We want to start building a complete left leg for people who have lost theirs at the hip joint: a socket that holds the pelvis, a hip, an electronically controlled knee and a foot. They tell our fitters that sitting is as bad as walking. They sit crooked, can't get into a car, and don't trust the knee on stairs. So it has to sit level on a chair and bend at least 115° at the hip and 110° at the knee. The lower leg should turn aside by hand and lock straight again. The knee must give way slowly under full body weight, on slopes and stairs.

Rate it for a 100 kg wearer, to ISO 10328 level P5. Keep it under 5 kg, with 40 hours on a charge from a single 3.7 V cell, and usable from -5 to 60 °C, because people leave legs in cars. The first wearer's knee centre is 505 mm above the floor, give or take 5, and the foot goes into a size 43 shoe, about 285 mm inside. Fitters must be able to set tilt, turn and length. They use the standard pyramid (10 mm high, 17 mm across the top, 14° flats, on a dome of 25 mm radius, held by four M8 set screws) and stock 30 mm thigh and 34 mm shin tubes. They also want to see the foot's working parts without taking it apart.

We expect to sell 150 a year and want parts and labour under €7,000 a leg. We're a precision machine shop with nylon powder printers. We can't laminate carbon, and there is money for one mould, no more.

---

## What 100 kg does to the leg

- Toe-off: 981 N about 140 mm ahead of the ankle gives 137 N m.
- Stairs: 981 N about 80 mm behind the knee gives 78 N m. The knee must resist 80 N m.
- Straight knee: for P5 I take 83 N m of extension and 40 N m sideways, 92 N m together, at every step. The standard's static loads are higher and still have to be worked through.
- Planted foot: I assume 35 N m of twist; ISO 10328's torsion test takes 50.

## Where the main choices fall

| Choice | Taken | Rejected, and why |
|---|---|---|
| Hip position | in front of the socket | Under it: a 16 mm hinge eye and an 18 mm mount would lift that side of the wearer by 34 mm |
| Hip mechanism | two links and a damper | One hinge: simpler, but the thigh would turn about the socket's front |
| Knee resistance | oil damper with two small valves | Motor: 80 N m at 350°/s is 490 W; the cell gives about 4 W |
| Knee structure | aluminium chassis in a printed shell | Printed nylon alone: an estimated 31 MPa at 83 N m in the same section, at every step; it breaks at about 45 |
| Foot springs | 7075 cut from plate | Spring steel of equal stiffness is 0.7 times as thick but twice as heavy; carbon needs laminating |

Cost decides the last row too: plate needs no tooling, so the one mould goes to the soft foot shell.

## A hip that turns inside the socket

The rear link is 124 mm between hinges, the front link 73 mm between ball joints. Seen from the side, their lines meet 86 mm above and 16 mm behind the upper hinge, just inside the socket. The thigh starts its swing there, where no real hinge could stand. The upper hinge turns 118°, which makes about 130° at the thigh. The lower hinge is tilted 26°, so the thigh also rotates slightly; the front link therefore needs ball joints.

The hip damper has a 17 mm bore, a 6 mm rod and a 14 mm stroke. Its ring area is 199 mm², so 1.75 kN makes 88 bar; the cylinder is designed for 130. Two throttles set flexion and extension separately, and a turning sleeve sets the free swing. Two polyurethane rings, stretched in extension, start the swing with about 3.5 N m.

The hip's lower pyramid stands 61 mm ahead of the knee. A 122 mm thigh section leaning 30° bridges that, between two clamps with the angle built in.

## A knee that brakes as it bends

The damper's rod pins to the knee head 17.5 mm behind and 16.5 mm above the axis. Dead centre then falls at 127°, past the 125° stop, so the damper shortens throughout.

| Flexion | 0° | 40° | 80° | 110° | 125° |
|---|---|---|---|---|---|
| Lever, mm | 17.7 | 24.0 | 19.2 | 8.1 | 1.0 |
| Torque at 150 bar, N m | 80 | 108 | 87 | 37 | 5 |

Bore 22 and rod 10 leave 302 mm²; at 150 bar that is 4.5 kN. The cylinder's 3 mm wall sees 63 MPa. The rod pushes the head up with 4.5 kN against 1 kN of body weight, so each 6804 bearing carries (4.5 - 1.0) / 2 = 1.8 kN, against a static rating of about 2.3 kN. If 40 N m sideways comes at the same moment, one of them takes 40 / 0.045 = 0.9 kN more, 2.7 in all, and passes that rating. They must become 6904, rated at about 3.7 kN; at 37 x 9 mm these need a larger knee head and more room for it in the chassis, and this has to be tested.

Each valve is turned by a 10 mm geared servo. Only its 2 mm shaft passes a seal, so the oil's thrust is 15 MPa x 3.1 mm² = 47 N. I estimate 18 N mm of friction against the servo's rated 20. That is tight, though the peak is 40: friction has to be measured at 150 bar and -5 °C, and a stronger servo fitted if it is higher. Shutting takes 60° at 600°/s, or 0.1 s.

Heat needs room. About 15 cm³ of oil, ports included, grows by 15 x 0.0007 x 40 = 0.42 cm³ from 20 to 60 °C. The sprung reservoir piston, 8 mm across with 9.5 mm of travel, takes 0.48, so it is full at about 65 °C. Braking in 60 °C heat can pass that; the piston needs more travel.

## Carrying the load past the damper

The chassis is a flared tube, open behind for the damper, with two ears for the knee axis. It starts as thick-walled tube, whose 38 mm bore stays as drawn above the clamp. The clamp's spigot goes 50 mm into it, is bonded, and is held by the damper's 8 mm pivot pin, which passes through both. The shin tube, 34 x 2.5, has a section modulus of 1,816 mm³, so 137 N m gives 75 MPa.

## Turning the leg aside

A titanium disc turns in a steel body above the knee. A sprung 8 mm pin stands in a notch in its rim; pushing the button 4 mm brings a gate in the pin under the rim. Locked, the pin bears on 3.0 x 4.6 mm at 18.5 mm radius: 35 N m makes 1.9 kN and 137 MPa, and 50 N m makes 2.7 kN and 196 MPa, against the titanium's yield of about 275. The body is steel because only 1.3 mm of wall is left at the foot of its ring thread.

## Pieces, materials and processes at 150 a year

| Pieces | Material | Process and what it asks |
|---|---|---|
| Socket, liner, covers, knee shell, foot cap, board carrier | PA12 | nylon powder printing; each socket fits its wearer without tooling |
| Hip links, housing, upper body, mount; knee head | 7075-T6 | milled; tilted bores in a jig |
| Damper cylinders | 7075-T6 | milled, bored, hard anodised; 20° lead-ins for the seals |
| Pyramids; rotator disc, angled clamps | Ti-6Al-4V; titanium grade 2 | turned, then milled; 2 mm blend at each pyramid's neck |
| Glands, damper and reservoir pistons | phosphor bronze | turned |
| Knee rod | hardened shaft steel | sawn from ground stock |
| Rotator body | 42CrMo4 | turned, nickel plated |
| Knee chassis | 7075-T6 | turned from tube, milled |
| Thigh, shin tubes | 6061-T6, 7075-T6 | sawn from drawn tube |
| Foot springs, control ring | 7075-T6 | cut to profile from plate |
| Bumpers, hip buffer | TPU | turned from rod |
| Foot shell | polyurethane foam | moulded, with two slides |

Bought: bearings, bushes, hardened pins, seals, check valves, servos, cell, sensors and screws.

## Leads across a bending knee

The cell lies inside the knee axle, and the main board in the chassis' bore. The sockets for charging and programming are in the knee head, so their lead must cross the hinge. It makes 4.5 turns round the axle at 12 mm radius. Bending 125° unwinds it to 12 x 1620 / 1495 = 13.0 mm, so it opens rather than stretches. The strain gauges' leads run up inside the shin tube.

## Build and service

1. Build both dampers and close them under oil.
2. Tilt the hip damper into its housing, fit the trunnions, links and rings, then the cover.
3. Bond bushes and bumpers into the chassis, then the chassis into its shell and the clamp into the chassis. Slide in the boards; lower in the head with damper and cell; fit axis caps and pivot pin.
4. Bolt up the foot springs, slide on the shell, fit the adapter and bond the cap.
5. Bond the mount's plate and the liner into the socket, screw on the mount, set the upper body in it and pin the hip's links to that. Join the other modules at their pyramids and tubes, align, and tighten.

With one axis cap off, the cell slides out; its lead has to be unplugged from the main board, down in the chassis. The throttles are behind the clipped hip cover.

## Check against the brief

| Target | Verdict |
|---|---|
| Hip 115°, knee 110° | Met: about 130° and 125° |
| Sits level | To be tested on a wearer; no hinge lies under the seat, but socket floor and liner are 16 mm thick there, to be thinned if that side sits high |
| Yields under body weight | Not shown: 80 N m when straight and at 85°, against an estimated 78; 37 N m at 110°. The load's lever has to be measured on stairs |
| Turns aside, locks straight | Met: 180° either way, one notch; lock strength to be tested |
| 100 kg, ISO 10328 P5 | Not met with 6804 bearings; to be tested with the larger ones, the knee's bearings first |
| Under 5 kg | Estimated 4.9 kg, before the larger knee head and bearings; to be weighed with them, and lightened elsewhere if they use up the last 0.1 |
| 40 h, one 3.7 V cell | To be tested: 800 mAh allows 20 mA, estimated draw 15 |
| -5 to 60 °C | Not shown: the knee's reservoir needs more travel; then to be tested |
| Knee centre 505 ± 5 mm | Met: 506 |
| Size 43 shoe | Length met, 273 mm in 285; width to be tried |
| Standard pyramids and tubes, adjustable | Met: 17 mm tops, 14° flats, 30 and 34 mm tubes; about 6° of tilt each way; tubes turn, draw out or are sawn shorter |
| Foot's working parts visible | Met: window on the outer side |
| €7,000 | Not costed: parts and hours have to be added up; plate springs, stock tube and a single mould serve it |

Weak spots I accept, except where something must change:

- Grade 2 titanium, which yields at about 275 MPa, would be near its limit in the ankle pyramid, and a break there means a fall. The separate pyramids are Ti-6Al-4V, which yields at about 830, though it is slower to machine. All four are, because they look alike and a weaker one could end up at the ankle. The fifth, cut on the rotator disc, is still grade 2; the disc must change too, unless a sum for P5 clears it.
- Metal foot springs are stiffer and heavier than laminate, and the metal chassis adds mass too. Toe-off puts about 215 MPa in the 36 x 10 mm C spring at the control ring, before the screw hole's notch. Its fatigue life has to be worked out, and the plate thickened if it falls short.
- Beyond 87° the damper holds less than 78 N m, and beyond 110° it does little, though the wearer may still be sitting down. This stays open: the rod's pin must move or the bore grow.
- The knee's assist spring is weaker than its seals' drag, so the shin's own swing does the extending. After a short step the knee can stay bent and the wearer fall; a spring that beats the drag has to be worked out, and may need more room.
- Tilting the rotator backward on its pyramid costs knee flexion; whether 110° remains at full tilt has to be worked out, and the tilt limited if not.
- The foot cap is bonded, so changing a worn shell means cutting it off.
- The printed socket relies on its bond to the liner. Rivets through both, flush inside, must carry the load if the glue lets go; their number has to be worked out.

The model that follows doesn't yet have the larger knee bearings with their head and chassis, the longer oil reservoir, the stronger assist spring or the socket's rivets. All of them, and the open points above, hold up its release: nobody should walk on it until they are made and tested.

design.py (build123d, millimetres) builds the pieces and their assembly, and ends with product, the parts list, where each made piece names the folder of its shop programs. Its other words: bodies: what moves as one, the first standing still; joins: how the copies of a body hold; joints: a tree, each at 0 in the pose drawn; stops: copies that meet at the end of a range; loops: pins that close a linkage; springs: their two ends; cables: drawn only; order: each copy with the way it comes from, and how far; show: about six seconds of the product at work; stands: false if it is held, hung or bolted down; mounted: what a wall, door or bench holds; carries: the load of its use; yearly: how many are made in a year; spec: the ratings, loads, sizes and flows of such a product; drives: what moves each axis. Part 1 of 4:

FILE: design.py
"""Modular hip disarticulation prosthesis, left leg: pelvic socket, spatial hydraulic hip, thigh tube
rotation adapter, microprocessor knee, sensor tube and spring foot. Forward is -y, the outer side +x."""

import functools
import math
from collections import namedtuple

from build123d import *


# An outline is a list of corners (a, b), rounded corners (a, b, radius) and ends of arcs.
Arc = namedtuple("Arc", "a b radius")
# A hole starts at a point and runs along a direction. kind: drill, flat, ream, bore, tap, sink, or lead (a cone that narrows to d).
Bore = namedtuple("Bore", "at along d depth kind pitch through", defaults=("drill", 0, False))
X, Y, Z = Vector(1, 0, 0), Vector(0, 1, 0), Vector(0, 0, 1)
SIDES = (1, -1)


def sin(angle):
    return math.sin(math.radians(angle))


def cos(angle):
    return math.cos(math.radians(angle))


def tan(angle):
    return math.tan(math.radians(angle))


def swung(point, angle, about=(0, 0)):
    """A point of an outline, turned about the origin and moved to another."""
    a, b, *radius = point
    return (about[0] + a * cos(angle) - b * sin(angle), about[1] + a * sin(angle) + b * cos(angle), *radius)


def tangent(centre, radius, point, side):
    """Where a line from the point touches the circle."""
    way = math.degrees(math.atan2(point[1] - centre[1], point[0] - centre[0]))
    return swung((radius, 0), way + side * math.degrees(math.acos(radius / math.dist(centre, point[:2]))), centre)


def mirrored(half):
    """A whole outline from its half on the positive side."""
    return [*half, *((-a, *rest) for a, *rest in reversed(half))]


def box_corners(a0, b0, a1, b1, radius=0):
    return [(a0, b0, radius), (a1, b0, radius), (a1, b1, radius), (a0, b1, radius)]


def groove(r, root, z, width):
    """The corners of a groove, for an outline that passes it going up."""
    return [(r, z - width / 2), (root, z - width / 2), (root, z + width / 2), (r, z + width / 2)]


# ---- Fits
RUN = 0.05  # running clearance, off the shaft
LAP = 0.03  # where oil must not pass between metal faces
PRESS = 0.04
SLIP = 0.02  # a g6 pin in an H7 hole, which retaining compound fills
BOND = 0.1
PRINT_GAP = 0.2
LEAD = 0.5  # lead-in chamfers
SEAL_LEAD = 20  # degrees, where an O-ring enters its bore (ISO 3601-2); the edges are rounded
FINE, FINER = 1, 0.5  # pitch of the large threads, and of those with little room


def sealed_tap(at, along, d, depth, pitch, bore):
    """A thread in front of an O-ring's bore; the ring clears its core, and a lead-in runs from there to the bore."""
    return [Bore(at, along, d, depth, "tap", pitch),
            Bore(Vector(at) + along * (depth + 1.5 * pitch), along, bore, (d - pitch - bore) / 2 / tan(SEAL_LEAD), "lead")]


# ---- Standard prosthetic pyramid and its four-screw receiver; z = 0 is the land at the pyramid's foot
PYRAMID_H, PYRAMID_NECK, PYRAMID_FLAT, PYRAMID_R, PYRAMID_BORE = 10, 12, 14, 10, 6
NECK_BLEND = 2  # the radius from each flat into the land
DOME_R, FLANGE_R, FLANGE_H = 25, 17, 5.5
STUB_D, STUB_L, STUB_TAP = 20, 7.5, 9  # M20 x 1, timed so that the flats stand square at 60 N m
POCKET_R, POCKET_H, SEAT_ANGLE, MOUTH_R = 12.2, 11.5, 32, 14.5
POCKET = box_corners(-POCKET_R, -POCKET_R, POCKET_R, POCKET_R, 7.5)  # room for 7 degrees of tilt each way
GRIP_Z = 6.5  # where the M8 set screws bear
DOME_DROP = math.sqrt(DOME_R**2 - PYRAMID_R**2)
FLANGE_EDGE = math.sqrt(DOME_R**2 - FLANGE_R**2) - DOME_DROP
SEAT_APEX = DOME_R / cos(SEAT_ANGLE) - DOME_DROP
MOUTH_Z = SEAT_APEX - MOUTH_R * tan(SEAT_ANGLE)
SEAT = [(POCKET_R, SEAT_APEX - POCKET_R * tan(SEAT_ANGLE)), (MOUTH_R, MOUTH_Z)]
PYRAMID_TOP = [(FLANGE_R, FLANGE_EDGE), Arc(PYRAMID_R, 0, DOME_R), (PYRAMID_R, PYRAMID_H - 1), (PYRAMID_R - 1, PYRAMID_H),
               (PYRAMID_BORE / 2, PYRAMID_H)]
STUB_END = -FLANGE_H - STUB_L
PYRAMID = [(7.5, STUB_END), (9.3, STUB_END), (STUB_D / 2, STUB_END + 0.7), (STUB_D / 2, -FLANGE_H - 1.5), (9.3, -FLANGE_H - 1.5),
           (9.3, -FLANGE_H), (FLANGE_R, -FLANGE_H), *PYRAMID_TOP, (PYRAMID_BORE / 2, -7), (7.5, -7)]


def grip_planes(turn=0):
    """Where each set screw of a receiver meets its flat, looking outward."""
    r = PYRAMID_NECK / 2 + GRIP_Z * tan(PYRAMID_FLAT)
    ways = [Vector(cos(a), sin(a), 0) for a in range(turn, turn + 360, 90)]
    return [Plane(w * r + Z * GRIP_Z, z_dir=w * cos(PYRAMID_FLAT) - Z * sin(PYRAMID_FLAT)) for w in ways]


def receiver_holes(length, turn=0, place=Location()):
    planes = [Plane(place * p.location) for p in grip_planes(turn)]
    return [Bore(p.origin + p.z_dir * length, -p.z_dir, 8, length - 1.5, "tap", 1.25, True) for p in planes]


# ---- Stack of the leg
ANKLE_Z, SHIN_LEAN, TOE_OUT = 104, 4, 7
SHIN_L = 403  # foot pyramid to knee axis
KNEE_LAND, ROTATOR_H = 28, 25
THIGH_L, THIGH_LEAN, CLAMP_RISE = 122, 30, 12
HIP_FLEXION = 118  # at the upper hinge; the linkage makes 130 degrees of it at the thigh
KNEE_FLEXION = 125

# ---- Hip linkage: pivots (y, z) from the seat of the lower pyramid
UPPER_HINGE, UPPER_BALL = (40, 169), (10, 168)
LOWER_HINGE, LOWER_BALL = (18, 47), (-24, 103)
CRANK_BALL, TRUNNION, RING_STUD = (1, 102), (-5.5, 25), (-17, 29)
HINGE_TILT = 26  # outer end up
TILTED = Vector(cos(HINGE_TILT), 0, sin(HINGE_TILT))
HIP_HALF, FORK_HALF, KNUCKLE_HALF = 27, 8, 17
AXLE_D, PIN_D = 8, 6
BUSH_D, BUSH_L, BUSH_FLANGE_D, BUSH_FLANGE = 10, 7.5, 15, 1  # flanged plain bush 8 x 10
BALL_D, BALL_SPHERE, BALL_W, BALL_RING_W = 14, 10, 6, 4  # spherical plain bearing GE6 C
BALL_SEAT = BALL_D - 0.03
HINGE_PLAY = 0.2  # end play between the bushes' flanges
ARM_INSIDE = KNUCKLE_HALF + BUSH_FLANGE + HINGE_PLAY / 2


def across(pivot, x):
    return Vector(x, *pivot[:2])


def on_hinge(point):
    """(along, above) the tilted lower hinge, as (x, z)."""
    return swung(point, HINGE_TILT, (0, LOWER_HINGE[1]))


# ---- Hip mount and lamination plate, in the frame of the upper pyramid: y up the socket, z into it
MOUNT_AT, MOUNT_LEAN = (32, 199), 15
MOUNT_R, MOUNT_TOP_R, MOUNT_TOP_Y, MOUNT_BACK = 21, 16, 27, 16
SLOT_R, SLOT_SWING, SLOT_W, SLOT_SEAT_W, SLOT_SEAT_Z = 25, 5, 8.5, 15, 0
MOUNT_FLOOR, MOUNT_FLAT = 11, 19.5  # the flat clears the hinge when the hip is tilted
MOUNT_CROWN = [(0, MOUTH_Z), (33, MOUTH_Z, 14), (46, 10), (46, MOUNT_BACK + 1), (0, MOUNT_BACK + 1)]
SPOT_D, SPOT_AT, SPOT_DEEP = 8.5, 15, 7  # the upper set screws meet the flanks at a slant, and start on spot faces
UPPER_GRIPS = receiver_holes(SPOT_AT, 45)[:2]
MOUNT_HOLES = [Bore(Z * MOUNT_FLOOR, Z, 6.6, MOUNT_BACK - MOUNT_FLOOR, through=True), Bore(Z * MOUNT_FLOOR, Z, 13.5, 6.75, "sink"),
               *(Bore(h.at - h.along * SPOT_DEEP, h.along, SPOT_D, SPOT_DEEP, "flat") for h in UPPER_GRIPS), *UPPER_GRIPS,
               *receiver_holes(16, 45)[2:]]
PLATE_FRONT, PLATE_BACK, PLATE_SMALLER = 21.5, 25, 3
PLATE_BOSS = box_corners(-10, -8, 10, 34, 8)
PLATE_HOLES = [Bore((0, y, MOUNT_BACK), Z, d, PLATE_BACK - MOUNT_BACK, "tap", pitch, True) for y, d, pitch in ((0, 6, 1), (SLOT_R, 8, 1.25))]

# ---- Socket, in the product's frame. Each row: z; the front's y at x = -70, -28 and 8; the hip bone's ridge (x, y);
# the side's x at y = 0 and 45; the buttock (x, y); the back's y
SOCKET_TOP, SOCKET_EDGE, SOCKET_MID = 1091, -70, 24
SOCKET_ROWS = [(857, 2, 3, 5, 26, 9, 36, 38, 26, 58, 66), (861, -17, -15, -12, 38, -6, 52, 58, 41, 75, 86),
               (873, -35, -32, -28, 47, -20, 66, 72, 52, 86, 101), (893, -52, -43, -37, 52, -30, 73, 79, 57, 91, 108),
               (917, -66, -53, -43, 54, -37, 77, 83, 60, 94, 112), (945, -72, -61, -49, 53, -44, 78, 84, 60, 95, 113),
               (980, -73, -65, -52, 50, -48, 77, 83, 59, 94, 112), (1012, -69, -62, -52, 48, -48, 75, 80, 57, 92, 110),
               (1036, -65, -57, -46, 46, -42, 71, 76, 54, 90, 108), (1052, -63, -58, -48, 40, -32, 64, 71, 51, 88, 107),
               (1066, -62, -59, -53, 37, -35, 55, 63, 46, 85, 106), (1079, -61, -59, -54, 38, -38, 54, 60, 44, 84, 105),
               (1096, -60, -58, -53, 39, -38, 56, 62, 45, 85, 106)]
SOCKET_WALL, RIDGE_PAD, LINER_WALL, LINER_PROUD = 5.5, 6, 4, 2
MOUNT_PAD, SEAT_PAD, PAD_TOP = 10, 5, 1012  # the wall is built up behind the mount and under the seat
SOCKET_TRIM = [(-61, 905, 90), (-40, 845), (120, 845)]  # the open side, seen from the front

# ---- Upper body
BODY_FRONT = [(16, 214, 2.5), (-1, 186, 50), (-1, 156, 10.5)]
BODY_TAPER = mirrored([(KNUCKLE_HALF, 150), (KNUCKLE_HALF, 182, 150), (14, 220)])
KNUCKLE_R, NOTCH_R = 8, 12
RAMP_TOP, RAMP_ANGLE = (9.8, 203.9), 20  # the slot's floor, on which the front link ends flexion


def on_mount(y, z):
    """A point of the mount's frame as (y, z) of the hip."""
    return swung((z, y), MOUNT_LEAN, MOUNT_AT)


MOUNT_WAY = Vector(0, cos(MOUNT_LEAN), sin(MOUNT_LEAN))
BODY_SIDE = [(UPPER_HINGE[0], UPPER_HINGE[1] - KNUCKLE_R), Arc(UPPER_HINGE[0], UPPER_HINGE[1] + KNUCKLE_R, KNUCKLE_R),
             (*on_mount(-23.5, -FLANGE_H), 3.3), (*on_mount(18, -FLANGE_H), 2), *BODY_FRONT]
BODY_HOLES = [Bore(across(UPPER_HINGE, -KNUCKLE_HALF), X, AXLE_D, 2 * KNUCKLE_HALF, "ream", through=True),
              Bore(across(UPPER_BALL, -KNUCKLE_HALF), X, PIN_D, 31, "ream"),
              Bore(across(on_mount(0, -FLANGE_H), 0), -MOUNT_WAY, STUB_D, STUB_TAP, "tap", FINE)]

# ---- Rear link
REAR_SIDE = [(UPPER_HINGE[0] + KNUCKLE_R, UPPER_HINGE[1]), Arc(UPPER_HINGE[0] - KNUCKLE_R, UPPER_HINGE[1], KNUCKLE_R),
             (32, 130, 130), (10, 67, 60), (10, 15), (26, 15), (26, 63, 60), (50, 122, 130)]
REAR_BEVEL, LEG_R, LEG_ROOM = 2.5, 8.5, 9.5
WINDOW_SILL, WINDOW_SLOPE, WINDOW_R = (44, 114), 40, 12
SCOOP_R, SCOOP_FROM, SCOOP_TO = 15, (1, 50), (8, 100)  # room for the damper
REAR_HOLES = [*(Bore(across(UPPER_HINGE, s * HIP_HALF), X * -s, BUSH_D, HIP_HALF - ARM_INSIDE, "ream", through=True) for s in SIDES),
              *(Bore(across(LOWER_HINGE, 0) + TILTED * s * 33, TILTED * -s, BUSH_D, 33 - ARM_INSIDE, "ream", through=True) for s in SIDES)]

# ---- Front link
EYE_R, CRANK_R, LINK_HALF, LINK_FLARE, LINK_EDGE_R = 10.5, 9.5, 5, 7.5, 3
LINK_PLAN = mirrored([(LINK_FLARE, 85), (LINK_FLARE, 119, 80), (LINK_HALF, 138, 80), (LINK_HALF, 185)])
LINK_THROAT, LINK_BACK = (0, 133, 45), (11, 130, 90)
CHEEK_R, CRANK_SLOT, CRANK_ROOM = 13.5, 6.1, 11.5
LINK_HOLES = [*(Bore(across(p, LINK_HALF), -X, BALL_SEAT, 2 * LINK_HALF, "bore", through=True) for p in (UPPER_BALL, LOWER_BALL)),
              Bore(across(CRANK_BALL, LINK_FLARE), -X, PIN_D, 2 * LINK_FLARE, "ream", through=True)]
SPACER = box_corners(PIN_D / 2 + RUN, 0, 4, FORK_HALF - BALL_W / 2 - RUN / 2)

# ---- Spring rings, their spools and studs. Extension stretches each ring by 30%, which flexes the hip with 3.5 N m;
RING_X, RING_CORD, RING_SQUEEZE = 15.5, 3.5, 0.2  # the cord as stretched
SPOOL_R, SPOOL_RIM, SPOOL_GROOVE, SPOOL_END, STUD_D = 4, 5.5, 3.8, 18.3, 4
SPOOL = [(PIN_D / 2, LINK_FLARE), (SPOOL_RIM, LINK_FLARE), *groove(SPOOL_RIM, SPOOL_R, RING_X, SPOOL_GROOVE), (SPOOL_RIM, SPOOL_END),
         (PIN_D / 2, SPOOL_END)]
RING_L = math.dist(CRANK_BALL, RING_STUD)
RING_LEAN = math.degrees(math.atan2(CRANK_BALL[0] - RING_STUD[0], CRANK_BALL[1] - RING_STUD[1]))

# ---- Hip housing and cover
WALL_INSIDE, HOUSING_FRONT, HOUSING_BACK, WALL_BACK, ROOM_BACK, ROOM_FLOOR = 21, -22, 25.5, 3, 10.5, 11
BOWL = [(0, 0), (FLANGE_R, 0), Arc(41, 34, 52), (41, 120), (0, 120)]
BRIDGE_BACK, BRIDGE_LOW, BRIDGE_TOP, LUG_R, LUG_OUT = -15.5, 77, 90, 7.5, 13
WALL_SIDE = [(HOUSING_FRONT, -1), (WALL_BACK, -1), (WALL_BACK, 76, 5), (BRIDGE_BACK, BRIDGE_TOP), (HOUSING_FRONT, BRIDGE_TOP)]
CATCH_AT, CATCH_D, LOCK_SCREW = (-3, 70), 4, 3
TRUNNION_D, TRUNNION_PAD, TRUNNION_L, PAD_HALF = 8, WALL_INSIDE - 0.5, 5.5, 5  # the damper's pads reach to the walls
HOUSING_HOLES = [Bore((0, 0, 0), Z, STUB_D, ROOM_FLOOR, "tap", FINE, True),
                 Bore(across(LOWER_BALL, LUG_OUT), -X, PIN_D, 2 * LUG_OUT, "ream", through=True),
                 Bore(across(LOWER_HINGE, 0) + TILTED * KNUCKLE_HALF, -TILTED, AXLE_D, 2 * KNUCKLE_HALF, "ream", through=True),
                 Bore((0, HOUSING_BACK, LOWER_HINGE[1]), -Y, LOCK_SCREW, HOUSING_BACK - LOWER_HINGE[0] - 3, "tap", 0.5, True),
                 *(Bore(across(p, s * HIP_HALF), X * -s, d, HIP_HALF - WALL_INSIDE, kind, pitch, True) for s in SIDES for p, d, kind, pitch
                   in ((TRUNNION, TRUNNION_D, "tap", FINE), (RING_STUD, STUD_D, "ream", 0), (CATCH_AT, CATCH_D, "drill", 0)))]
TRUNNION_TIP, TRUNNION_STEP, TRUNNION_R = TRUNNION_PAD - TRUNNION_L, TRUNNION_PAD + RUN, (PIN_D - RUN) / 2
TRUNNION_PIN = [(0, TRUNNION_TIP), (2.6, TRUNNION_TIP), (TRUNNION_R, TRUNNION_TIP + LEAD), (TRUNNION_R, TRUNNION_STEP), (3.3, TRUNNION_STEP),
                (TRUNNION_D / 2, TRUNNION_STEP + 0.7), (TRUNNION_D / 2, HIP_HALF - LEAD), (TRUNNION_D / 2 - LEAD, HIP_HALF), (0, HIP_HALF)]
# Cover rows: z, the front's y, half its width, half the width at the housing
COVER_ROWS = [(0, -26, 22, 27), (27, -30.5, 23, 27), (45, -32.5, 22.5, 27), (70, -34.5, 20, 27), (90, -35, 17.5, 25.5), (103, -35, 16, 19),
              (114, -35, 14.5, 16.5)]
COVER_WALL, COVER_TOP, COVER_SLOT, COVER_SEAM = 2, 113, 6, 43
BADGE_Z, BADGE_A, BADGE_B = 27, 13.5, 8.5

# ---- Oil reservoir, one in each damper, z = 0 at its mouth. Its sprung piston takes up the hip rod's volume and the oil's expansion
# from -10 to 70 C. It opens between the flexion valve and its check valve, where the pressure is low in both strokes
RESERVOIR_LID = 1.4
RESERVOIR_LEAD = 0.8  # the seal's lead-in, in which the cap then seats
FLOAT_NOSE, FLOAT_SEAL, FLOAT_L, FLOAT_GROOVE = 3.4, 5.1, 6.8, 0.8
Coil = namedtuple("Coil", "wire outer coils free fitted")
Reservoir = namedtuple("Reservoir", "d depth fill low travel piston cap spring")


def oil_reservoir(d, depth, fill, stop, spring):
    """Filled at 20 C with the rod out, until the piston stands that far off the bore's floor."""
    r, low = (d - RUN) / 2, fill - depth
    piston = [(0, 0), (2.5, 0), (2.5, FLOAT_NOSE), (r, FLOAT_NOSE), *groove(r, d / 2 - FLOAT_GROOVE, FLOAT_SEAL, 1.4), (r, FLOAT_L), (0, FLOAT_L)]
    cap = [(0.75, -stop), (2.5, -stop), (2.5, -RESERVOIR_LID), (r, -RESERVOIR_LID), (r, -RESERVOIR_LEAD),
           (r + RESERVOIR_LEAD * tan(SEAL_LEAD), 0), (0.75, 0)]
    return Reservoir(d, depth, fill, low, -stop - low - FLOAT_L, piston, cap, Coil(*spring, -RESERVOIR_LID - low - FLOAT_L))


def reservoir_holes(at, along, oil):
    return [Bore(at, along, oil.d, oil.depth, "bore"), Bore(at, along, oil.d, RESERVOIR_LEAD, "lead")]


HIP_OIL = oil_reservoir(d=10, depth=23.5, fill=1.8, stop=7, spring=(0.7, 9.5, 3.5, 21))
KNEE_OIL = oil_reservoir(d=8, depth=30, fill=5.7, stop=8, spring=(0.6, 7.6, 6, 26.5))

# ---- Hip damper: origin on the trunnions, z toward the crank. Oil ISO VG 100; 1.75 kN and 90 bar under a wearer of 100 kg
HIP_DAMPER_L = math.dist(TRUNNION, CRANK_BALL)
HIP_DAMPER_LEAN = math.degrees(math.atan2(CRANK_BALL[0] - TRUNNION[0], CRANK_BALL[1] - TRUNNION[1]))
HIP_STROKE, HIP_BORE, HIP_ROD_D, SLEEVE_D, STEM_D, HIP_GLAND_D = 14, 17, 6, 21, 8, 22
BARREL_R, BARREL_LOW, BARREL_TOP, BARREL_FRONT, THROTTLE_FRONT = 12.5, -9.5, 46, -20, -22
SLEEVE_LOW, SLEEVE_FLOOR, SLEEVE_TOP, HIP_GLAND_LOW, STEM_LEAD = 3, 6.5, 33, 35.5, 1.5
LOW_GALLERY, RETURN_PORT, TOP_GALLERY = 8.5, 18, 34.3
PORT_LEVELS = [12 + 2.5 * k for k in range(6)]  # one port in each ring groove, a sixth of a turn apart
CHANNEL_D, CHANNEL_Y, CHANNEL_LOW, CHANNEL_TOP = 10, -6.5, PORT_LEVELS[0] - 1, PORT_LEVELS[-1] + 1
PLUG_D, PLUG_L, CHECK_L, OIL_D = 4, 3, 8, 2
# The risers for flexion and return pass oil upward, that for extension downward. Each throttle lies in line with its check valve,
RISERS, THROTTLE_BORE, THROTTLE_SEAT, THROTTLE_PITCH = [(-8, -12), (0, -14.5), (8, -12)], 4, 12, 0.5
CHECK_Z, GALLERY_MOUTH, HIP_RESERVOIR = 23, (BARREL_R, -13, TOP_GALLERY), (BARREL_R, -12, -3.5)
# In extension a fourth check valve lets the rod's volume back from the reservoir, past the flexion throttle and through the sleeve's floor
REFILL_MOUTH, REFILL_SEAT, REFILL_OUTLET = Vector(-8.5, BARREL_FRONT, HIP_RESERVOIR[2]), 21, (-7, 4)
SLEEVE_FOOT_R, REFILL_GAP, REFILL_HOLE_X = 6, 1, 7.3
HIP_CYLINDER_HOLES = [
    *sealed_tap(Z * BARREL_TOP, -Z, HIP_GLAND_D, 5, FINER, SLEEVE_D), Bore(Z * BARREL_TOP, -Z, SLEEVE_D, BARREL_TOP - SLEEVE_LOW, "bore"),
    Bore(Z * SLEEVE_LOW, -Z, STEM_D, SLEEVE_LOW - BARREL_LOW, "ream", through=True), Bore(Z * SLEEVE_LOW, -Z, STEM_D, STEM_LEAD, "lead"),
    *(Bore(X * s * TRUNNION_PAD, X * -s, PIN_D, TRUNNION_L + 0.5, "ream") for s in SIDES),
    *(Bore((x, y, BARREL_TOP), -Z, PLUG_D, BARREL_TOP - CHECK_Z, "flat") for x, y in RISERS),
    *(Bore((x, y, BARREL_TOP), -Z, 3.5, BARREL_TOP - (LOW_GALLERY if x else RETURN_PORT)) for x, y in RISERS),
    *(Bore((0, BARREL_FRONT, z), Y, d, depth, kind, 0, kind == "drill") for z in (RETURN_PORT, TOP_GALLERY)
      for d, depth, kind in ((PLUG_D, PLUG_L, "flat"), (OIL_D, 10.5, "drill"))),
    Bore(GALLERY_MOUTH, -X, PLUG_D, PLUG_L, "flat"), Bore(GALLERY_MOUTH, -X, OIL_D, 20.5),
    *reservoir_holes(HIP_RESERVOIR, -X, HIP_OIL), Bore((*RISERS[0], BARREL_TOP), -Z, 3, BARREL_TOP - 1),
    Bore(REFILL_MOUTH, Y, PLUG_D, REFILL_SEAT, "flat"), Bore(REFILL_MOUTH, Y, OIL_D, REFILL_OUTLET[1] - BARREL_FRONT),
    Bore((*REFILL_OUTLET, SLEEVE_LOW), -Z, PLUG_D, SLEEVE_LOW - REFILL_MOUTH.Z + OIL_D, "flat"),
    *(hole for mouth in ((x, THROTTLE_FRONT, LOW_GALLERY) for x, _ in RISERS[::2]) for hole in (
        *sealed_tap(mouth, Y, 5, 4.2, THROTTLE_PITCH, THROTTLE_BORE), Bore(mouth, Y, THROTTLE_BORE, THROTTLE_SEAT, "flat"),
        Bore(mouth, Y, OIL_D, 17, through=True)))]
SLEEVE_R, STEM_R, STEM_END = (SLEEVE_D - LAP) / 2, (STEM_D - RUN) / 2, BARREL_LOW - 4
SLEEVE = [(0, STEM_END), (STEM_R - LEAD, STEM_END), (STEM_R, STEM_END + LEAD), *groove(STEM_R, 2.8, 0, 2), (STEM_R, SLEEVE_LOW),
          (SLEEVE_FOOT_R, SLEEVE_LOW), (SLEEVE_FOOT_R, SLEEVE_LOW + REFILL_GAP), (SLEEVE_R - LEAD, SLEEVE_LOW + REFILL_GAP),
          (SLEEVE_R, SLEEVE_LOW + REFILL_GAP + LEAD), *groove(SLEEVE_R, 9.7, LOW_GALLERY, 2), (SLEEVE_R, SLEEVE_TOP), (HIP_BORE / 2 + LEAD, SLEEVE_TOP),
          (HIP_BORE / 2, SLEEVE_TOP - LEAD),
          *[p for z in PORT_LEVELS for p in groove(HIP_BORE / 2, 9, z, 1)][::-1], (HIP_BORE / 2, SLEEVE_FLOOR), (0, SLEEVE_FLOOR)]
SLEEVE_HOLES = [Bore(Vector(sin(a), -cos(a), 0) * SLEEVE_R + Z * z, Vector(-sin(a), cos(a), 0), d, 2.5, through=True)
                for a, z, d in [*((60 * (k - 2), z, 1) for k, z in enumerate(PORT_LEVELS)), (0, LOW_GALLERY, 1.5), (180, LOW_GALLERY, 1.5)]]
SLEEVE_HOLES += [Bore((REFILL_HOLE_X, 0, SLEEVE_LOW + REFILL_GAP), Z, OIL_D, SLEEVE_FLOOR - SLEEVE_LOW - REFILL_GAP, through=True)]
# A pin in these holes turns the sleeve from the front; a port is open whenever a hole faces forward
SLEEVE_HOLES += [Bore(Vector(sin(a), -cos(a), 0) * STEM_R + Z * (BARREL_LOW - 2), Vector(-sin(a), cos(a), 0), 2, STEM_D, through=True)
                 for a in (0, 60, 120)]
SLOT_WIDE, SLOT_DEEP = 1, 1.2  # for a screwdriver
SKIRT_IN, SKIRT_OUT = 8.7, 9.7  # the skirt keeps the sleeve down; the top gallery runs round it
HIP_SEALS = 38, 42  # heights of the gland's O-ring and the rod seal
HIP_GLAND = [(HIP_ROD_D / 2, HIP_GLAND_LOW), (SKIRT_IN, HIP_GLAND_LOW), (SKIRT_IN, SLEEVE_TOP + RUN), (SKIRT_OUT, SLEEVE_TOP + RUN),
             (SKIRT_OUT, HIP_GLAND_LOW),
             (SLEEVE_R - LEAD, HIP_GLAND_LOW), (SLEEVE_R, HIP_GLAND_LOW + LEAD), *groove(SLEEVE_R, 9.25, HIP_SEALS[0], 2), (SLEEVE_R, 41.5),
             (HIP_GLAND_D / 2, 42), (HIP_GLAND_D / 2, BARREL_TOP - LEAD), (HIP_GLAND_D / 2 - LEAD, BARREL_TOP), (HIP_ROD_D / 2, BARREL_TOP),
             *groove(HIP_ROD_D / 2, 4.2, HIP_SEALS[1], 2)[::-1]]
HIP_GLAND_HOLES = [Bore((s * 7.5, 0, BARREL_TOP), -Z, 2, 2) for s in SIDES]  # for a pin spanner
HIP_GLAND_HOLES += [Bore((0, s * SKIRT_OUT, TOP_GALLERY), Y * -s, 1.5, 1.2, through=True) for s in SIDES]
BUFFER_T, BUFFER_D = 2, 15
BUFFER = box_corners(HIP_ROD_D / 2 + 0.2, 0, BUFFER_D / 2, BUFFER_T)
HIP_PISTON_TOP, HIP_PISTON_L, ROD_END_D = HIP_GLAND_LOW - BUFFER_T, 7, 5
HIP_PISTON_LOW, HIP_PISTON_R, HIP_ROD_R = HIP_PISTON_TOP - HIP_PISTON_L, (HIP_BORE - LAP) / 2, (HIP_ROD_D - RUN) / 2
HIP_PISTON = [(ROD_END_D / 2, HIP_PISTON_LOW), (HIP_PISTON_R - LEAD, HIP_PISTON_LOW), (HIP_PISTON_R, HIP_PISTON_LOW + LEAD),
              *groove(HIP_PISTON_R, 8, HIP_PISTON_LOW + 2, 1),
              (HIP_PISTON_R, HIP_PISTON_TOP - LEAD), (HIP_PISTON_R - LEAD, HIP_PISTON_TOP), (ROD_END_D / 2, HIP_PISTON_TOP)]
ROD_EYE_R, ROD_EYE_W, HIP_ROD_LEAD, ROD_RELIEF_R, ROD_RELIEF_L = 9.5, 4.6, 0.8, 2.15, 1.2
ROD_NECK = HIP_DAMPER_L - math.sqrt(ROD_EYE_R**2 - HIP_ROD_R**2)
ROD_THREAD_TOP = HIP_PISTON_TOP - ROD_RELIEF_L
HIP_ROD = [(0, HIP_PISTON_LOW), (ROD_END_D / 2 - LEAD, HIP_PISTON_LOW), (ROD_END_D / 2, HIP_PISTON_LOW + LEAD), (ROD_END_D / 2, ROD_THREAD_TOP),
           (ROD_RELIEF_R, ROD_THREAD_TOP), (ROD_RELIEF_R, HIP_PISTON_TOP),
           (HIP_ROD_R - HIP_ROD_LEAD * tan(SEAL_LEAD), HIP_PISTON_TOP), (HIP_ROD_R, HIP_PISTON_TOP + HIP_ROD_LEAD),
           (HIP_ROD_R, ROD_NECK), Arc(ROD_EYE_R, HIP_DAMPER_L, ROD_EYE_R), Arc(0, HIP_DAMPER_L + ROD_EYE_R, ROD_EYE_R)]
HIP_ROD_HOLES = [Bore((ROD_EYE_W / 2, 0, HIP_DAMPER_L), -X, BALL_SEAT, ROD_EYE_W, "bore", through=True)]
THROTTLE_SEAL, THROTTLE_SHUT, THROTTLE_OPEN, NEEDLE_TAPER = -7, 0.4, 0.6, 0.05  # the needle seats 0.4 further in
NEEDLE = [(OIL_D / 2 + along * NEEDLE_TAPER, THROTTLE_SHUT - THROTTLE_SEAT + along) for along in (-1.8, 2)]
THROTTLE = [(0, NEEDLE[0][1]), *NEEDLE, (NEEDLE[1][0], -8.5), (1.97, -8.5), *groove(1.97, 1.2, THROTTLE_SEAL, 1.4), (1.97, -3.6), (2.5, -3),
            (2.5, -0.3), (2.2, 0), (0, 0)]

# ---- Angled tube clamps, collars and thigh tube; z runs along the tube from the ball's middle
THIGH_D, THIGH_WALL, CLAMP_BALL_R, CLAMP_SLEEVE_R, CLAMP_L, TUBE_STOP = 30, 2, 22, 16.5, 39, 10
CLAMP_MOUTH = Rot(-THIGH_LEAN, 0, 0) * Pos(0, 0, -CLAMP_RISE)
CLAMP = [(0, -21), (math.sqrt(CLAMP_BALL_R**2 - 21**2), -21), Arc(CLAMP_BALL_R, 0, CLAMP_BALL_R),
         Arc(CLAMP_SLEEVE_R, math.sqrt(CLAMP_BALL_R**2 - CLAMP_SLEEVE_R**2), CLAMP_BALL_R),
         (CLAMP_SLEEVE_R, CLAMP_L - 0.3), (CLAMP_SLEEVE_R - 0.3, CLAMP_L), (THIGH_D / 2 + LEAD, CLAMP_L), (THIGH_D / 2 + RUN / 2, CLAMP_L - LEAD),
         (THIGH_D / 2 + RUN / 2, TUBE_STOP),
         (9, TUBE_STOP), (9, -7), (0, -7)]
CLAMP_HOLES = receiver_holes(14.5, 0, CLAMP_MOUTH)
SLIT, CLAMP_SLIT_L = 2.5, 20
COLLAR_R, COLLAR_H, COLLAR_LUG, COLLAR_EAR, COLLAR_SCREW_Y, PINCH_SEAT = 19, 13, 27, 9, 21.5, 7


def pinch_holes(y, z):
    """An M5 pinch screw across a slit: its seat, its clearance and its thread."""
    return [Bore((PINCH_SEAT + 8, y, z), -X, 9, 8, "flat"), Bore((PINCH_SEAT, y, z), -X, 5.5, PINCH_SEAT - SLIT / 2, through=True),
            Bore((-SLIT / 2, y, z), -X, 5, 10.5, "tap", 0.8, True)]


COLLAR_HOLES = pinch_holes(COLLAR_SCREW_Y, COLLAR_H / 2)

# ---- Rotation adapter: z = 0 at the knee pyramid's land
ROTATOR_R, ROTATOR_TOP, ROTATOR_FLOOR, ROTOR_R, ROTOR_LOW, ROTOR_TOP, RING_THREAD = 22.5, 20, 12, 20.3, 9.4, 16, 42
ROTOR_TRACK = FLANGE_R - 0.2, ROTOR_R + 0.1  # the groove in which the rotor's rim runs, down past the lock pin's axis
LOCK_TURN, LOCK_Z, LOCK_D, LOCK_TRAVEL = 225, 10, 8, 4
LOCK_WAY = Vector(cos(LOCK_TURN), sin(LOCK_TURN), 0)
ROTATOR_BODY = [*SEAT, (18, MOUTH_Z), (ROTATOR_R, 11), (ROTATOR_R, ROTATOR_TOP), (RING_THREAD / 2, ROTATOR_TOP), (RING_THREAD / 2, 14), (21.2, 14),
                (21.2, ROTATOR_FLOOR), (POCKET_R, ROTATOR_FLOOR)]
ROTATOR_HOLES = [Bore(LOCK_WAY * ROTATOR_R + Z * LOCK_Z, -LOCK_WAY, LOCK_D, 13, "ream", through=True), *receiver_holes(16)]
ROTOR = [(PYRAMID_BORE / 2, 14.3 - ROTATOR_H), (FLANGE_R, 14.3 - ROTATOR_H), (FLANGE_R, ROTOR_LOW - ROTATOR_H), (ROTOR_R, ROTOR_LOW - ROTATOR_H),
         (ROTOR_R, ROTOR_TOP - ROTATOR_H),
         (FLANGE_R, ROTOR_TOP - ROTATOR_H), *PYRAMID_TOP]
ROTOR_HOLES = [Bore(LOCK_WAY * ROTOR_R + Z * (LOCK_Z - ROTATOR_H), -LOCK_WAY, LOCK_D, 4.5, "flat", through=True)]
ROTATOR_RING = [(FLANGE_R + RUN, ROTOR_TOP + RUN), (RING_THREAD / 2 - LEAD, ROTOR_TOP + RUN), (RING_THREAD / 2, ROTOR_TOP + LEAD),
                (RING_THREAD / 2, ROTATOR_TOP), (FLANGE_R + RUN, ROTATOR_TOP)]
ROTATOR_RING_HOLES = [Bore((s * 18.8, 0, ROTATOR_TOP), -Z, 1.5, 2) for s in SIDES]
ROTATOR_COVER = [(18.2, MOUTH_Z), (20, MOUTH_Z), (24.5, 10, 25), (24.5, ROTATOR_TOP, 1.5), (ROTATOR_R + BOND, ROTATOR_TOP), (ROTATOR_R + BOND, 11)]
NOSE_END, NOSE_HALF, LOCK_TIP, LOCK_STOP, LOCK_SEAT, LOCK_STEM, LOCK_END = 39, 7, 16.2, 28, 29.5, 4, 40.5
LOCK_R, STEM_PRESS = (LOCK_D - RUN) / 2, (LOCK_STEM + PRESS) / 2
LOCK_PIN = [(0, LOCK_TIP), (LOCK_R - 0.3, LOCK_TIP), (LOCK_R, LOCK_TIP + 0.3), (LOCK_R, LOCK_STOP), (STEM_PRESS, LOCK_STOP),
            (STEM_PRESS, LOCK_END - 0.3), (1.7, LOCK_END), (0, LOCK_END)]
# Pushed in, the pin brings its gate under the rotor's rim; a flat on its collar runs in the cover and keeps the gate upward
LOCK_GATE, GATE_FLOOR, LOCK_FLAT = (20, 25), ROTOR_LOW - LOCK_Z - 0.4, 2.5
BUTTON_R, BUTTON_SEAT, BUTTON_FLOOR, BUTTON_END = 5, 37, 42, 44.5
BUTTON = [(3.8, LOCK_SEAT + LOCK_TRAVEL), (BUTTON_R, LOCK_SEAT + LOCK_TRAVEL), (BUTTON_R, BUTTON_END, 2), (0, BUTTON_END), (0, BUTTON_FLOOR),
          (LOCK_STEM / 2, BUTTON_FLOOR), (LOCK_STEM / 2, BUTTON_SEAT), (3.8, BUTTON_SEAT)]
LOCK_SPRING = Coil(0.5, 7, 3, 11, BUTTON_SEAT - LOCK_SEAT)

# ---- Knee head, upright, with its origin on the knee axis
HEAD_HALF, HEAD_R, HEAD_DECK, HEAD_CEILING, HEAD_TOP = 26, 19, 19, 13, KNEE_LAND - FLANGE_H
# The rod's pin lies above and behind the axis, so that the damper shortens all the way to full flexion
ROD_PIN, ROD_LUG_R, ROD_LUG_OUT, EYE_R_OUT, EYE_HALF = (17.5, 16.5), 6, 16, 5.5, 5
HEAD_SLOT, FORK_LOW = 8.5, 10
EYE_SLOT = box_corners(-EYE_HALF - BOND, ROD_PIN[0] - ROD_LUG_R, EYE_HALF + BOND, 40)
BEARING_ID, BEARING_OD, BEARING_W, HEAD_BORE = 20, 32, 7, 28  # 6804
HEAD_SIDE = [(-32, HEAD_CEILING), (-HEAD_R, HEAD_CEILING, 3), (-HEAD_R, 0), Arc(HEAD_R, 0, HEAD_R), Arc(0, HEAD_DECK, HEAD_R), (-32, HEAD_DECK)]
HEAD_PLAN = mirrored([(9, -31, 15), (21, -27, 8), (HEAD_HALF, -17, 10), (HEAD_HALF, 40)])
CHASSIS_FLOOR = -HEAD_R - 0.5  # the chassis' front wall, on which the lugs' heels lie flat at full flexion
HEEL_ROOT, HEEL_TIP = (swung((CHASSIS_FLOOR, z), SHIN_LEAN + KNEE_FLEXION) for z in (-10, -27))
HEAD_LUG = [(5, HEEL_ROOT[1]), HEEL_ROOT, (*HEEL_TIP, 1.5), tangent(ROD_PIN, ROD_LUG_R, HEEL_TIP, 1), Arc(ROD_PIN[0], HEAD_TOP, ROD_LUG_R),
            (5, HEAD_TOP)]
# The sockets' lead passes through this way in the hub to the far end of its coil
LEAD_WAY_R, LEAD_WAY_W, LEAD_WAY_ANGLES = 13.6, 4.5, (130, 190)
JACK_D, JACK_L, JACKS = 6, 10, [(s * 6.5, -26) for s in SIDES]
HEAD_HOLES = [Bore(Z * HEAD_TOP, -Z, STUB_D, HEAD_TOP - 8, "tap", FINE, True),
              *(Bore(X * s * HEAD_HALF, X * -s, BEARING_OD - PRESS / 2, BEARING_W, "bore") for s in SIDES),
              Bore(across(ROD_PIN, ROD_LUG_OUT), -X, PIN_D, 2 * ROD_LUG_OUT, "ream", through=True),
              *(Bore((x, y, HEAD_DECK), -Z, JACK_D, HEAD_DECK - HEAD_CEILING, "ream", through=True) for x, y in JACKS)]
RIM_Z, CAP_BACK, CAP_TOP = 15, -13, 21.5
# A bumper's flat head lies on the chassis' shelf, and its stem is bonded into it
BUMPERS, BUMPER_D, BUMPER_T, BUMPER_STEM_D, BUMPER_STEM_L = [(s * 14.5, -26) for s in SIDES], 9, 1, 5, 3
BUMPER = [(0, -BUMPER_STEM_L), (BUMPER_STEM_D / 2, -BUMPER_STEM_L), (BUMPER_STEM_D / 2, 0), (BUMPER_D / 2, 0), (BUMPER_D / 2, BUMPER_T),
          (0, BUMPER_T)]
CELL_D, CELL_L, CELL_END, AXLE_BORE = 16.6, 34, 1.5, 18  # 16340 cell
CELL_ROOM = CELL_L / 2 + CELL_END
CELL_CUP = [(0, CELL_L / 2), ((CELL_D + BOND) / 2, CELL_L / 2), ((CELL_D + BOND) / 2, CELL_L / 2 - 4), ((AXLE_BORE - RUN) / 2, CELL_L / 2 - 4),
            ((AXLE_BORE - RUN) / 2, CELL_ROOM), (0, CELL_ROOM)]
AXLE_SEAT = HEAD_HALF - BEARING_W
JOURNAL_R = (BEARING_ID + 0.01) / 2  # k5
KNEE_AXLE = [(AXLE_BORE / 2, -HEAD_HALF), (9.7, -HEAD_HALF), (JOURNAL_R, 0.3 - HEAD_HALF), (JOURNAL_R, -AXLE_SEAT), (11, -AXLE_SEAT),
             (11, AXLE_SEAT), (JOURNAL_R, AXLE_SEAT), (JOURNAL_R, HEAD_HALF - 0.3), (9.7, HEAD_HALF), (AXLE_BORE / 2, HEAD_HALF)]
KNEE_AXLE_HOLES = [Bore((0, -11, 0), Y, 5, 4, through=True)]  # the cell's lead
# The caps slide into bonded bushes and carry the axle, which their pins keep from turning; with one cap off, the cell comes out
CAP_SEAT, CAP_T, CAP_R, CAP_TAIL, CAP_TAIL_R, CAP_TURN, CAP_GAP = 31, 2.5, 14.5, 20, 4.5, 10, 0.6
EAR_BORE, EAR_BUSH_D, KEY_D, KEY_L, KEY_AT, KEY_TIP = 21, 23.2, 2, 6, HEAD_HALF - 1.6, 9.8
KEY_SLOT, KEY_SLOT_END = KEY_D + RUN, KEY_AT - 0.1
EAR_BUSH = box_corners(EAR_BORE / 2, HEAD_HALF + RUN, EAR_BUSH_D / 2, CAP_SEAT)
AXIS_CAP_HOLES = [Bore((CAP_TAIL, 0, CAP_SEAT + CAP_T), -Z, 3.4, CAP_T, through=True), Bore((CAP_TAIL, 0, CAP_SEAT + CAP_T), -Z, 6.8, 3.4, "sink"),
                  Bore((AXLE_BORE / 2, 0, KEY_AT), -X, KEY_D, AXLE_BORE / 2 - KEY_TIP + KEY_L, "ream")]

# ---- Knee frame, along the shin from the knee axis. Rows: z, front, back, half width, fullness
FRAME_LOW, FRAME_WALL, SPIGOT_R, SPIGOT_BORE, SPIGOT_L, TONGUE_ROOT = -226, 2.5, 19.4, 16, 50, -202
FRAME_ROWS = [(FRAME_LOW, -23, 23, 23, 2), (-214, -24, 25, 24, 2.1), (-187, -25, 31, 25.5, 2.3), (-160, -25.5, 37.5, 26.5, 2.5),
              (-133, -26, 43, 27.5, 2.6),
              (-106, -27, 48, 28.5, 2.6), (-80, -28.5, 50, 29.5, 2.6), (-53, -32, 48, 31, 2.7), (-26, -36.5, 44, 32.5, 2.9), (-5, -38, 40, 33.3, 3.2),
              (8, -37.5, 38, 33.2, 3.2), (24, -34, 34, 31, 3.1)]
EAR_R = 18
FRAME_BACK = [(9, -32, 30), (18, -58, 60), (60, -92), (60, 40), (-50, 40)]  # the opening behind the knee
DAMPER_PIVOT, PIVOT_SEAT, PIVOT_END, CUP_R, FOOT_HALF = (7, -186), 24.5, 23, 8, 7.5
PIVOT_SLOT = FOOT_HALF + BUSH_FLANGE + HINGE_PLAY  # end play for the damper's foot between the clamp's tongues
# The upper half of the clamp's spigot is slotted into two tongues; the pivot pin passes through them and the chassis
TONGUE_FRONT, SPIGOT_TOP = -9, FRAME_LOW + SPIGOT_L
CHEEK_INSIDE = HEAD_HALF + 0.5
# The chassis carries the leg's load from the axis caps to the clamp, inside the frame: a flared tube, open behind the damper, with two ears;
# its front wall holds the bumpers
CHASSIS_BORE, CHASSIS_R, CHASSIS_TOP_R, SOCKET_END = 19, 23.5, 33, SPIGOT_TOP + LEAD
CHASSIS_FLANK = [(21.5, FRAME_LOW), (CHASSIS_R, -166), (CHASSIS_R, -66), (CHASSIS_TOP_R, -12), (CHASSIS_TOP_R, EAR_R + 1)]
CHASSIS = [(CHASSIS_BORE, EAR_R + 1), (CHASSIS_BORE, SOCKET_END), (SPIGOT_R + BOND, SOCKET_END), (SPIGOT_R + BOND, FRAME_LOW), *CHASSIS_FLANK]
EAR_FRONT, SHELF_HALF, SHELF_TOP, ROOM_R = -15.5, 25.5, HEAD_CEILING - BUMPER_T, 6.5
CHASSIS_PLAN = [(SHELF_HALF, -40), (SHELF_HALF, EAR_FRONT), (CAP_SEAT, EAR_FRONT), (CAP_SEAT, 40)]  # the step passes the cap screws' bosses

HUB_LOW, HEEL_ROOM, JACK_ROOM, JACK_FLOOR, DAMPER_ROOM = -25, ROD_LUG_OUT + 0.5, 10, -10, 14.5
HEAD_ROOM = mirrored([(HEEL_ROOM, -39, ROOM_R), (HEEL_ROOM, HUB_LOW), (CHEEK_INSIDE, HUB_LOW, ROOM_R), (CHEEK_INSIDE, 30)])
DAMPER_SLOT = box_corners(-DAMPER_ROOM, SPIGOT_TOP + 2, DAMPER_ROOM, 0, ROOM_R)
PIVOT_CUP = [(2.75, PIVOT_END), (5.9, PIVOT_END), (5.9, PIVOT_SEAT), (CUP_R, PIVOT_SEAT), (CUP_R, 25.5), Arc(5.75, 27, 4), (2.75, 24)]
PIVOT_PIN = box_corners(0, -PIVOT_END, (AXLE_D - SLIP) / 2, PIVOT_END)
PIVOT_PIN_HOLES = [Bore(Z * s * PIVOT_END, Z * -s, 5, 10, "tap", 0.8) for s in SIDES]
CHASSIS_HOLES = [
    *(Bore(X * s * CAP_SEAT, X * -s, EAR_BUSH_D + BOND, CAP_SEAT - CHEEK_INSIDE, "bore", through=True) for s in SIDES),
    Bore(across(DAMPER_PIVOT, PIVOT_END), -X, AXLE_D, 2 * PIVOT_END, "ream", through=True),
    *(Bore(across(swung((y, SHELF_TOP), -SHIN_LEAN), x), -Z.rotate(Axis.X, -SHIN_LEAN), BUMPER_STEM_D + BOND, BUMPER_STEM_L, "flat")
      for x, y in BUMPERS)]
BOARD_T, MAIN_BOARD, MAIN_BOARD_AT = 1, (22, 72), (-13.5, -200)
ALARM_BOARD, ALARM_BOARD_AT = (16, 48), (-8, -249)
PLUGS = {"cell": (-5, 62), "angle": (5, 62), "jacks": (0, 56), "flexion": (-5, 21), "extension": (5, 21), "gauges": (-5, 4), "alarm": (5, 4)}
ALARM_PLUG, PLUG_HEIGHT = (0, 38), 3
CARRIER_WALL, CARRIER_GRIP, ALARM_SEAT = 1.4, 1, 7  # the carrier holds both boards clear of the metal

# ---- Knee damper: origin on its lower pivot, z toward the rod's pin. Oil ISO VG 32; 4.5 kN and 150 bar hold 80 N m. The flexion valve's
# check passes oil upward, the extension valve's downward. A valve is open at 0 and shut from 60 degrees on
PIN_IN_FRAME = swung(ROD_PIN, -SHIN_LEAN)
KNEE_DAMPER_L = math.dist(DAMPER_PIVOT, PIN_IN_FRAME)
KNEE_DAMPER_LEAN = math.degrees(math.atan2(PIN_IN_FRAME[0] - DAMPER_PIVOT[0], PIN_IN_FRAME[1] - DAMPER_PIVOT[1]))
KNEE_STROKE, KNEE_BORE, KNEE_ROD_D, KNEE_GLAND_D = 39.5, 22, 10, 24
TUBE_R, TUBE_LOW, TUBE_TOP, BLOCK_LOW, BLOCK_TOP, BLOCK_HALF, BLOCK_BACK = 14, 60, 140, 60, 131, 12.5, 24.5
VALVES, LOW_PORT, TOP_PORT, SPOOL_D, SPOOL_TOP, KNEE_CHECK_Z = [(s * 7, 18) for s in SIDES], 76, 126, 6, 81, 99.5
PORT_D, RISER_D, KNEE_CHECK_D, KNEE_CHECK_L = 3, 3.5, 5.5, 7.3
KNEE_RESERVOIR, RESERVOIR_LINK = (0, 19, BLOCK_TOP), (2.9, BLOCK_BACK, 90)
SERVO_D, SERVO_L, SERVO_NOSE_D, SERVO_NOSE_L, SERVO_SHAFT_D, SERVO_SHAFT_L = 10, 34, 8, 3.5, 2, 13
KNEE_CYLINDER_HOLES = [
    Bore(Z * TUBE_TOP, -Z, KNEE_BORE, TUBE_TOP - TUBE_LOW, "ream", through=True),
    *sealed_tap(Z * TUBE_TOP, -Z, KNEE_GLAND_D, 6, FINE, KNEE_BORE), *sealed_tap(Z * TUBE_LOW, Z, KNEE_GLAND_D, 6, FINE, KNEE_BORE),
    *(hole for x, y in VALVES for hole in (
        *sealed_tap((x, y, BLOCK_LOW), Z, SERVO_NOSE_D, 4.5, FINER, SPOOL_D), Bore((x, y, BLOCK_LOW), Z, SPOOL_D, SPOOL_TOP + 1 - BLOCK_LOW, "ream"),
        Bore((x, y, BLOCK_LOW), Z, KNEE_CHECK_D, KNEE_CHECK_Z - BLOCK_LOW, "flat"), Bore((x, y, BLOCK_TOP), -Z, PLUG_D, PLUG_L, "flat"),
        Bore((x, y, BLOCK_TOP), -Z, RISER_D, BLOCK_TOP - KNEE_CHECK_Z, through=True),
        *(Bore((x, BLOCK_BACK, z), -Y, d, depth, kind, 0, kind == "drill") for z, port in ((LOW_PORT, RISER_D), (TOP_PORT, PORT_D))
          for d, depth, kind in ((PLUG_D, PLUG_L, "flat"), (port, 18, "drill"))))),
    *reservoir_holes(KNEE_RESERVOIR, -Z, KNEE_OIL),
    Bore(KNEE_RESERVOIR, -Z, RISER_D, BLOCK_TOP - RESERVOIR_LINK[2] + 1.5), Bore(RESERVOIR_LINK, -Y, PLUG_D, 7.5, "flat")]
PLUG_R, OUTER_SEAL, INNER_SEAL, PLUG_IN = (KNEE_BORE - RUN) / 2, -10.4, -10, -13
END_PLUG = [(PLUG_R - LEAD, PLUG_IN), (PLUG_R, PLUG_IN + LEAD), *groove(PLUG_R, 9.4, OUTER_SEAL, 2.6), (PLUG_R, -6), (KNEE_GLAND_D / 2, -5),
            (KNEE_GLAND_D / 2, -1.5), (11.3, -1.5), (11.3, 0)]
GUIDE_R = (KNEE_ROD_D + RUN) / 2
ROD_GUIDE = [*groove(GUIDE_R, 6.6, INNER_SEAL, 2.6)[::-1], (GUIDE_R, PLUG_IN)]
GLAND_R = TUBE_R - 0.5  # set back and chamfered, the gland clears the rotator at full flexion
KNEE_GLAND = [*END_PLUG, (GLAND_R, 0), (GLAND_R, 0.5), (GLAND_R - 2, 2.5), (GUIDE_R, 2.5), *ROD_GUIDE]
KNEE_GLAND_HOLES = [Bore((s * 9, 0, 2.5), -Z, 2.5, 2.5) for s in SIDES]
SPRING_FLOOR, FOOT_BALL_R, FOOT_STEM_R = 7, 11, 7
FOOT_NECK = math.sqrt(FOOT_BALL_R**2 - FOOT_STEM_R**2)
DAMPER_FOOT = [*END_PLUG, (TUBE_R, 0), (TUBE_R, 2), (FOOT_STEM_R, 8), (FOOT_STEM_R, TUBE_LOW - FOOT_NECK),
               Arc(FOOT_BALL_R, TUBE_LOW, FOOT_BALL_R), Arc(0, TUBE_LOW + FOOT_BALL_R, FOOT_BALL_R),
               (0, TUBE_LOW - SPRING_FLOOR), (GUIDE_R, TUBE_LOW - SPRING_FLOOR), *ROD_GUIDE]  # z runs down from the cylinder's end
DAMPER_FOOT_HOLES = [Bore((FOOT_HALF, 0, TUBE_LOW), -X, BUSH_D, 2 * FOOT_HALF, "ream", through=True),
                     Bore((0, FOOT_STEM_R, TUBE_LOW - SPRING_FLOOR - 3), -Y, 1.5, 3, through=True)]
KNEE_ROD_LOW, EYE_NECK, EYE_STUD = 67.5, 14, 9
KNEE_ROD_TOP = KNEE_DAMPER_L - EYE_NECK
ROD_LEAD = 1.3  # each end passes a rod seal
ROD_TIP_R = KNEE_ROD_D / 2 - ROD_LEAD * tan(SEAL_LEAD)
KNEE_ROD_LEADS = [[(ROD_TIP_R, KNEE_ROD_LOW), (KNEE_ROD_D / 2, KNEE_ROD_LOW + ROD_LEAD)],
                  [(KNEE_ROD_D / 2, KNEE_ROD_TOP - ROD_LEAD), (ROD_TIP_R, KNEE_ROD_TOP)]]
KNEE_ROD = [(0, KNEE_ROD_LOW), *KNEE_ROD_LEADS[0], *KNEE_ROD_LEADS[1], (0, KNEE_ROD_TOP)]
KNEE_PISTON_LOW, KNEE_PISTON_L, PISTON_SEAL, PISTON_PIN, PISTON_PIN_D = 113.5, 12, 4.8, 8.9, 4
PISTON_NOSE_R, PISTON_NOSE_L = 10, 2  # leaves the low port open at the end of the stroke
KNEE_PISTON = [(KNEE_ROD_D / 2, 0), (PISTON_NOSE_R, 0), (PISTON_NOSE_R, PISTON_NOSE_L), (PLUG_R, PISTON_NOSE_L + LEAD),
               *groove(PLUG_R, 9.4, PISTON_SEAL, 2.6), (PLUG_R, KNEE_PISTON_L - LEAD), (PLUG_R - LEAD, KNEE_PISTON_L),
               (KNEE_ROD_D / 2, KNEE_PISTON_L)]
KNEE_PISTON_HOLES = [Bore((PLUG_R, 0, PISTON_PIN), -X, PISTON_PIN_D, 2 * PLUG_R, "ream", through=True)]
KNEE_ROD_HOLES = [Bore((KNEE_ROD_D / 2, 0, KNEE_PISTON_LOW + PISTON_PIN), -X, PISTON_PIN_D, KNEE_ROD_D, "ream", through=True),
                  Bore(Z * KNEE_ROD_TOP, -Z, 6, EYE_STUD + 2, "tap", 1)]
EYE_BALL_R, EYE_WAIST, EYE_BUSH_D = 7.5, 4, 8  # the waist passes the pyramid's flange at full flexion
ROD_EYE = [(0, -EYE_NECK - EYE_STUD), (2.4, -EYE_NECK - EYE_STUD), (3, 0.6 - EYE_NECK - EYE_STUD), (3, -EYE_NECK - 1.5), (2.3, -EYE_NECK - 1.5),
           (2.3, -EYE_NECK), (5, -EYE_NECK),
           (5, -math.sqrt(EYE_BALL_R**2 - 5**2)), Arc(EYE_BALL_R, 0, EYE_BALL_R), Arc(0, EYE_BALL_R, EYE_BALL_R)]
ROD_EYE_HOLES = [Bore(X * EYE_HALF, -X, EYE_BUSH_D, 2 * EYE_HALF, "ream", through=True)]
ASSIST_SPRING = Coil(0.8, 9.7, 18, 90, KNEE_ROD_LOW - SPRING_FLOOR)
# Each spool stands in oil at both ends, and only the servo's shaft passes a seal; the washer takes the thrust on that shaft
VALVE_R, VALVE_SEAL, SHAFT_SEAL_D, SHAFT_SEAL_L, THRUST_T = (SPOOL_D - LAP) / 2, BLOCK_LOW + 8.1, 3.7, 1.4, 0.3
SEAL_BUSH_LOW, SEAL_BUSH_TOP, SEAL_BUSH_BORE = BLOCK_LOW + SERVO_NOSE_L, BLOCK_LOW + 9.4, 2.1
SEAL_BUSH = [(SHAFT_SEAL_D / 2, SEAL_BUSH_LOW), (VALVE_R, SEAL_BUSH_LOW), *groove(VALVE_R, 2.2, VALVE_SEAL, 1.4), (VALVE_R, SEAL_BUSH_TOP),
             (SEAL_BUSH_BORE / 2, SEAL_BUSH_TOP), (SEAL_BUSH_BORE / 2, SEAL_BUSH_LOW + SHAFT_SEAL_L), (SHAFT_SEAL_D / 2, SEAL_BUSH_LOW + SHAFT_SEAL_L)]
# The ring groove leads the port's pressure to the pocket opposite it, and the metering hole opens to both, so the spool has no side load
SPOOL_LOW, BALANCE_Z, METER_Z, METER_D = SEAL_BUSH_TOP + THRUST_T + RUN, LOW_PORT - 1.75, LOW_PORT + 0.6, 2.5
VALVE_SPOOL = [(SERVO_SHAFT_D / 2, SPOOL_LOW), (VALVE_R, SPOOL_LOW), *groove(VALVE_R, 2.2, BALANCE_Z, 1), (VALVE_R, SPOOL_TOP - 0.3),
               (VALVE_R - 0.3, SPOOL_TOP), (RISER_D / 2, SPOOL_TOP), (RISER_D / 2, METER_Z - 1.4), (SERVO_SHAFT_D / 2, METER_Z - 1.4)]
SPOOL_SCREW, SPOOL_SCREW_Z, SHAFT_FLAT = 2, SPOOL_LOW + 1.6, 0.75  # the set screw lies below the spool's surface; oil passes along the flat
VALVE_HOLES = [Bore((0, -VALVE_R, METER_Z), Y, METER_D, 2 * VALVE_R, through=True),
               Bore((0, VALVE_R, SPOOL_SCREW_Z), -Y, SPOOL_SCREW, VALVE_R, "tap", 0.4)]

# ---- Knee clamp, sensor tube and ankle receiver, along the shin from the foot pyramid's land
SHIN_D, SHIN_WALL, SHIN_LOW, SHIN_TOP = 34, 2.5, 52, 178
KNEE_CLAMP_LOW, KNEE_CLAMP_TOP, KNEE_CLAMP_R = 125, SHIN_L + FRAME_LOW, 22
SPIGOT_ROOF, ROOF_RISE = SHIN_L + TONGUE_ROOT + 6, 5.5  # the bore ends in a cone under the tongues
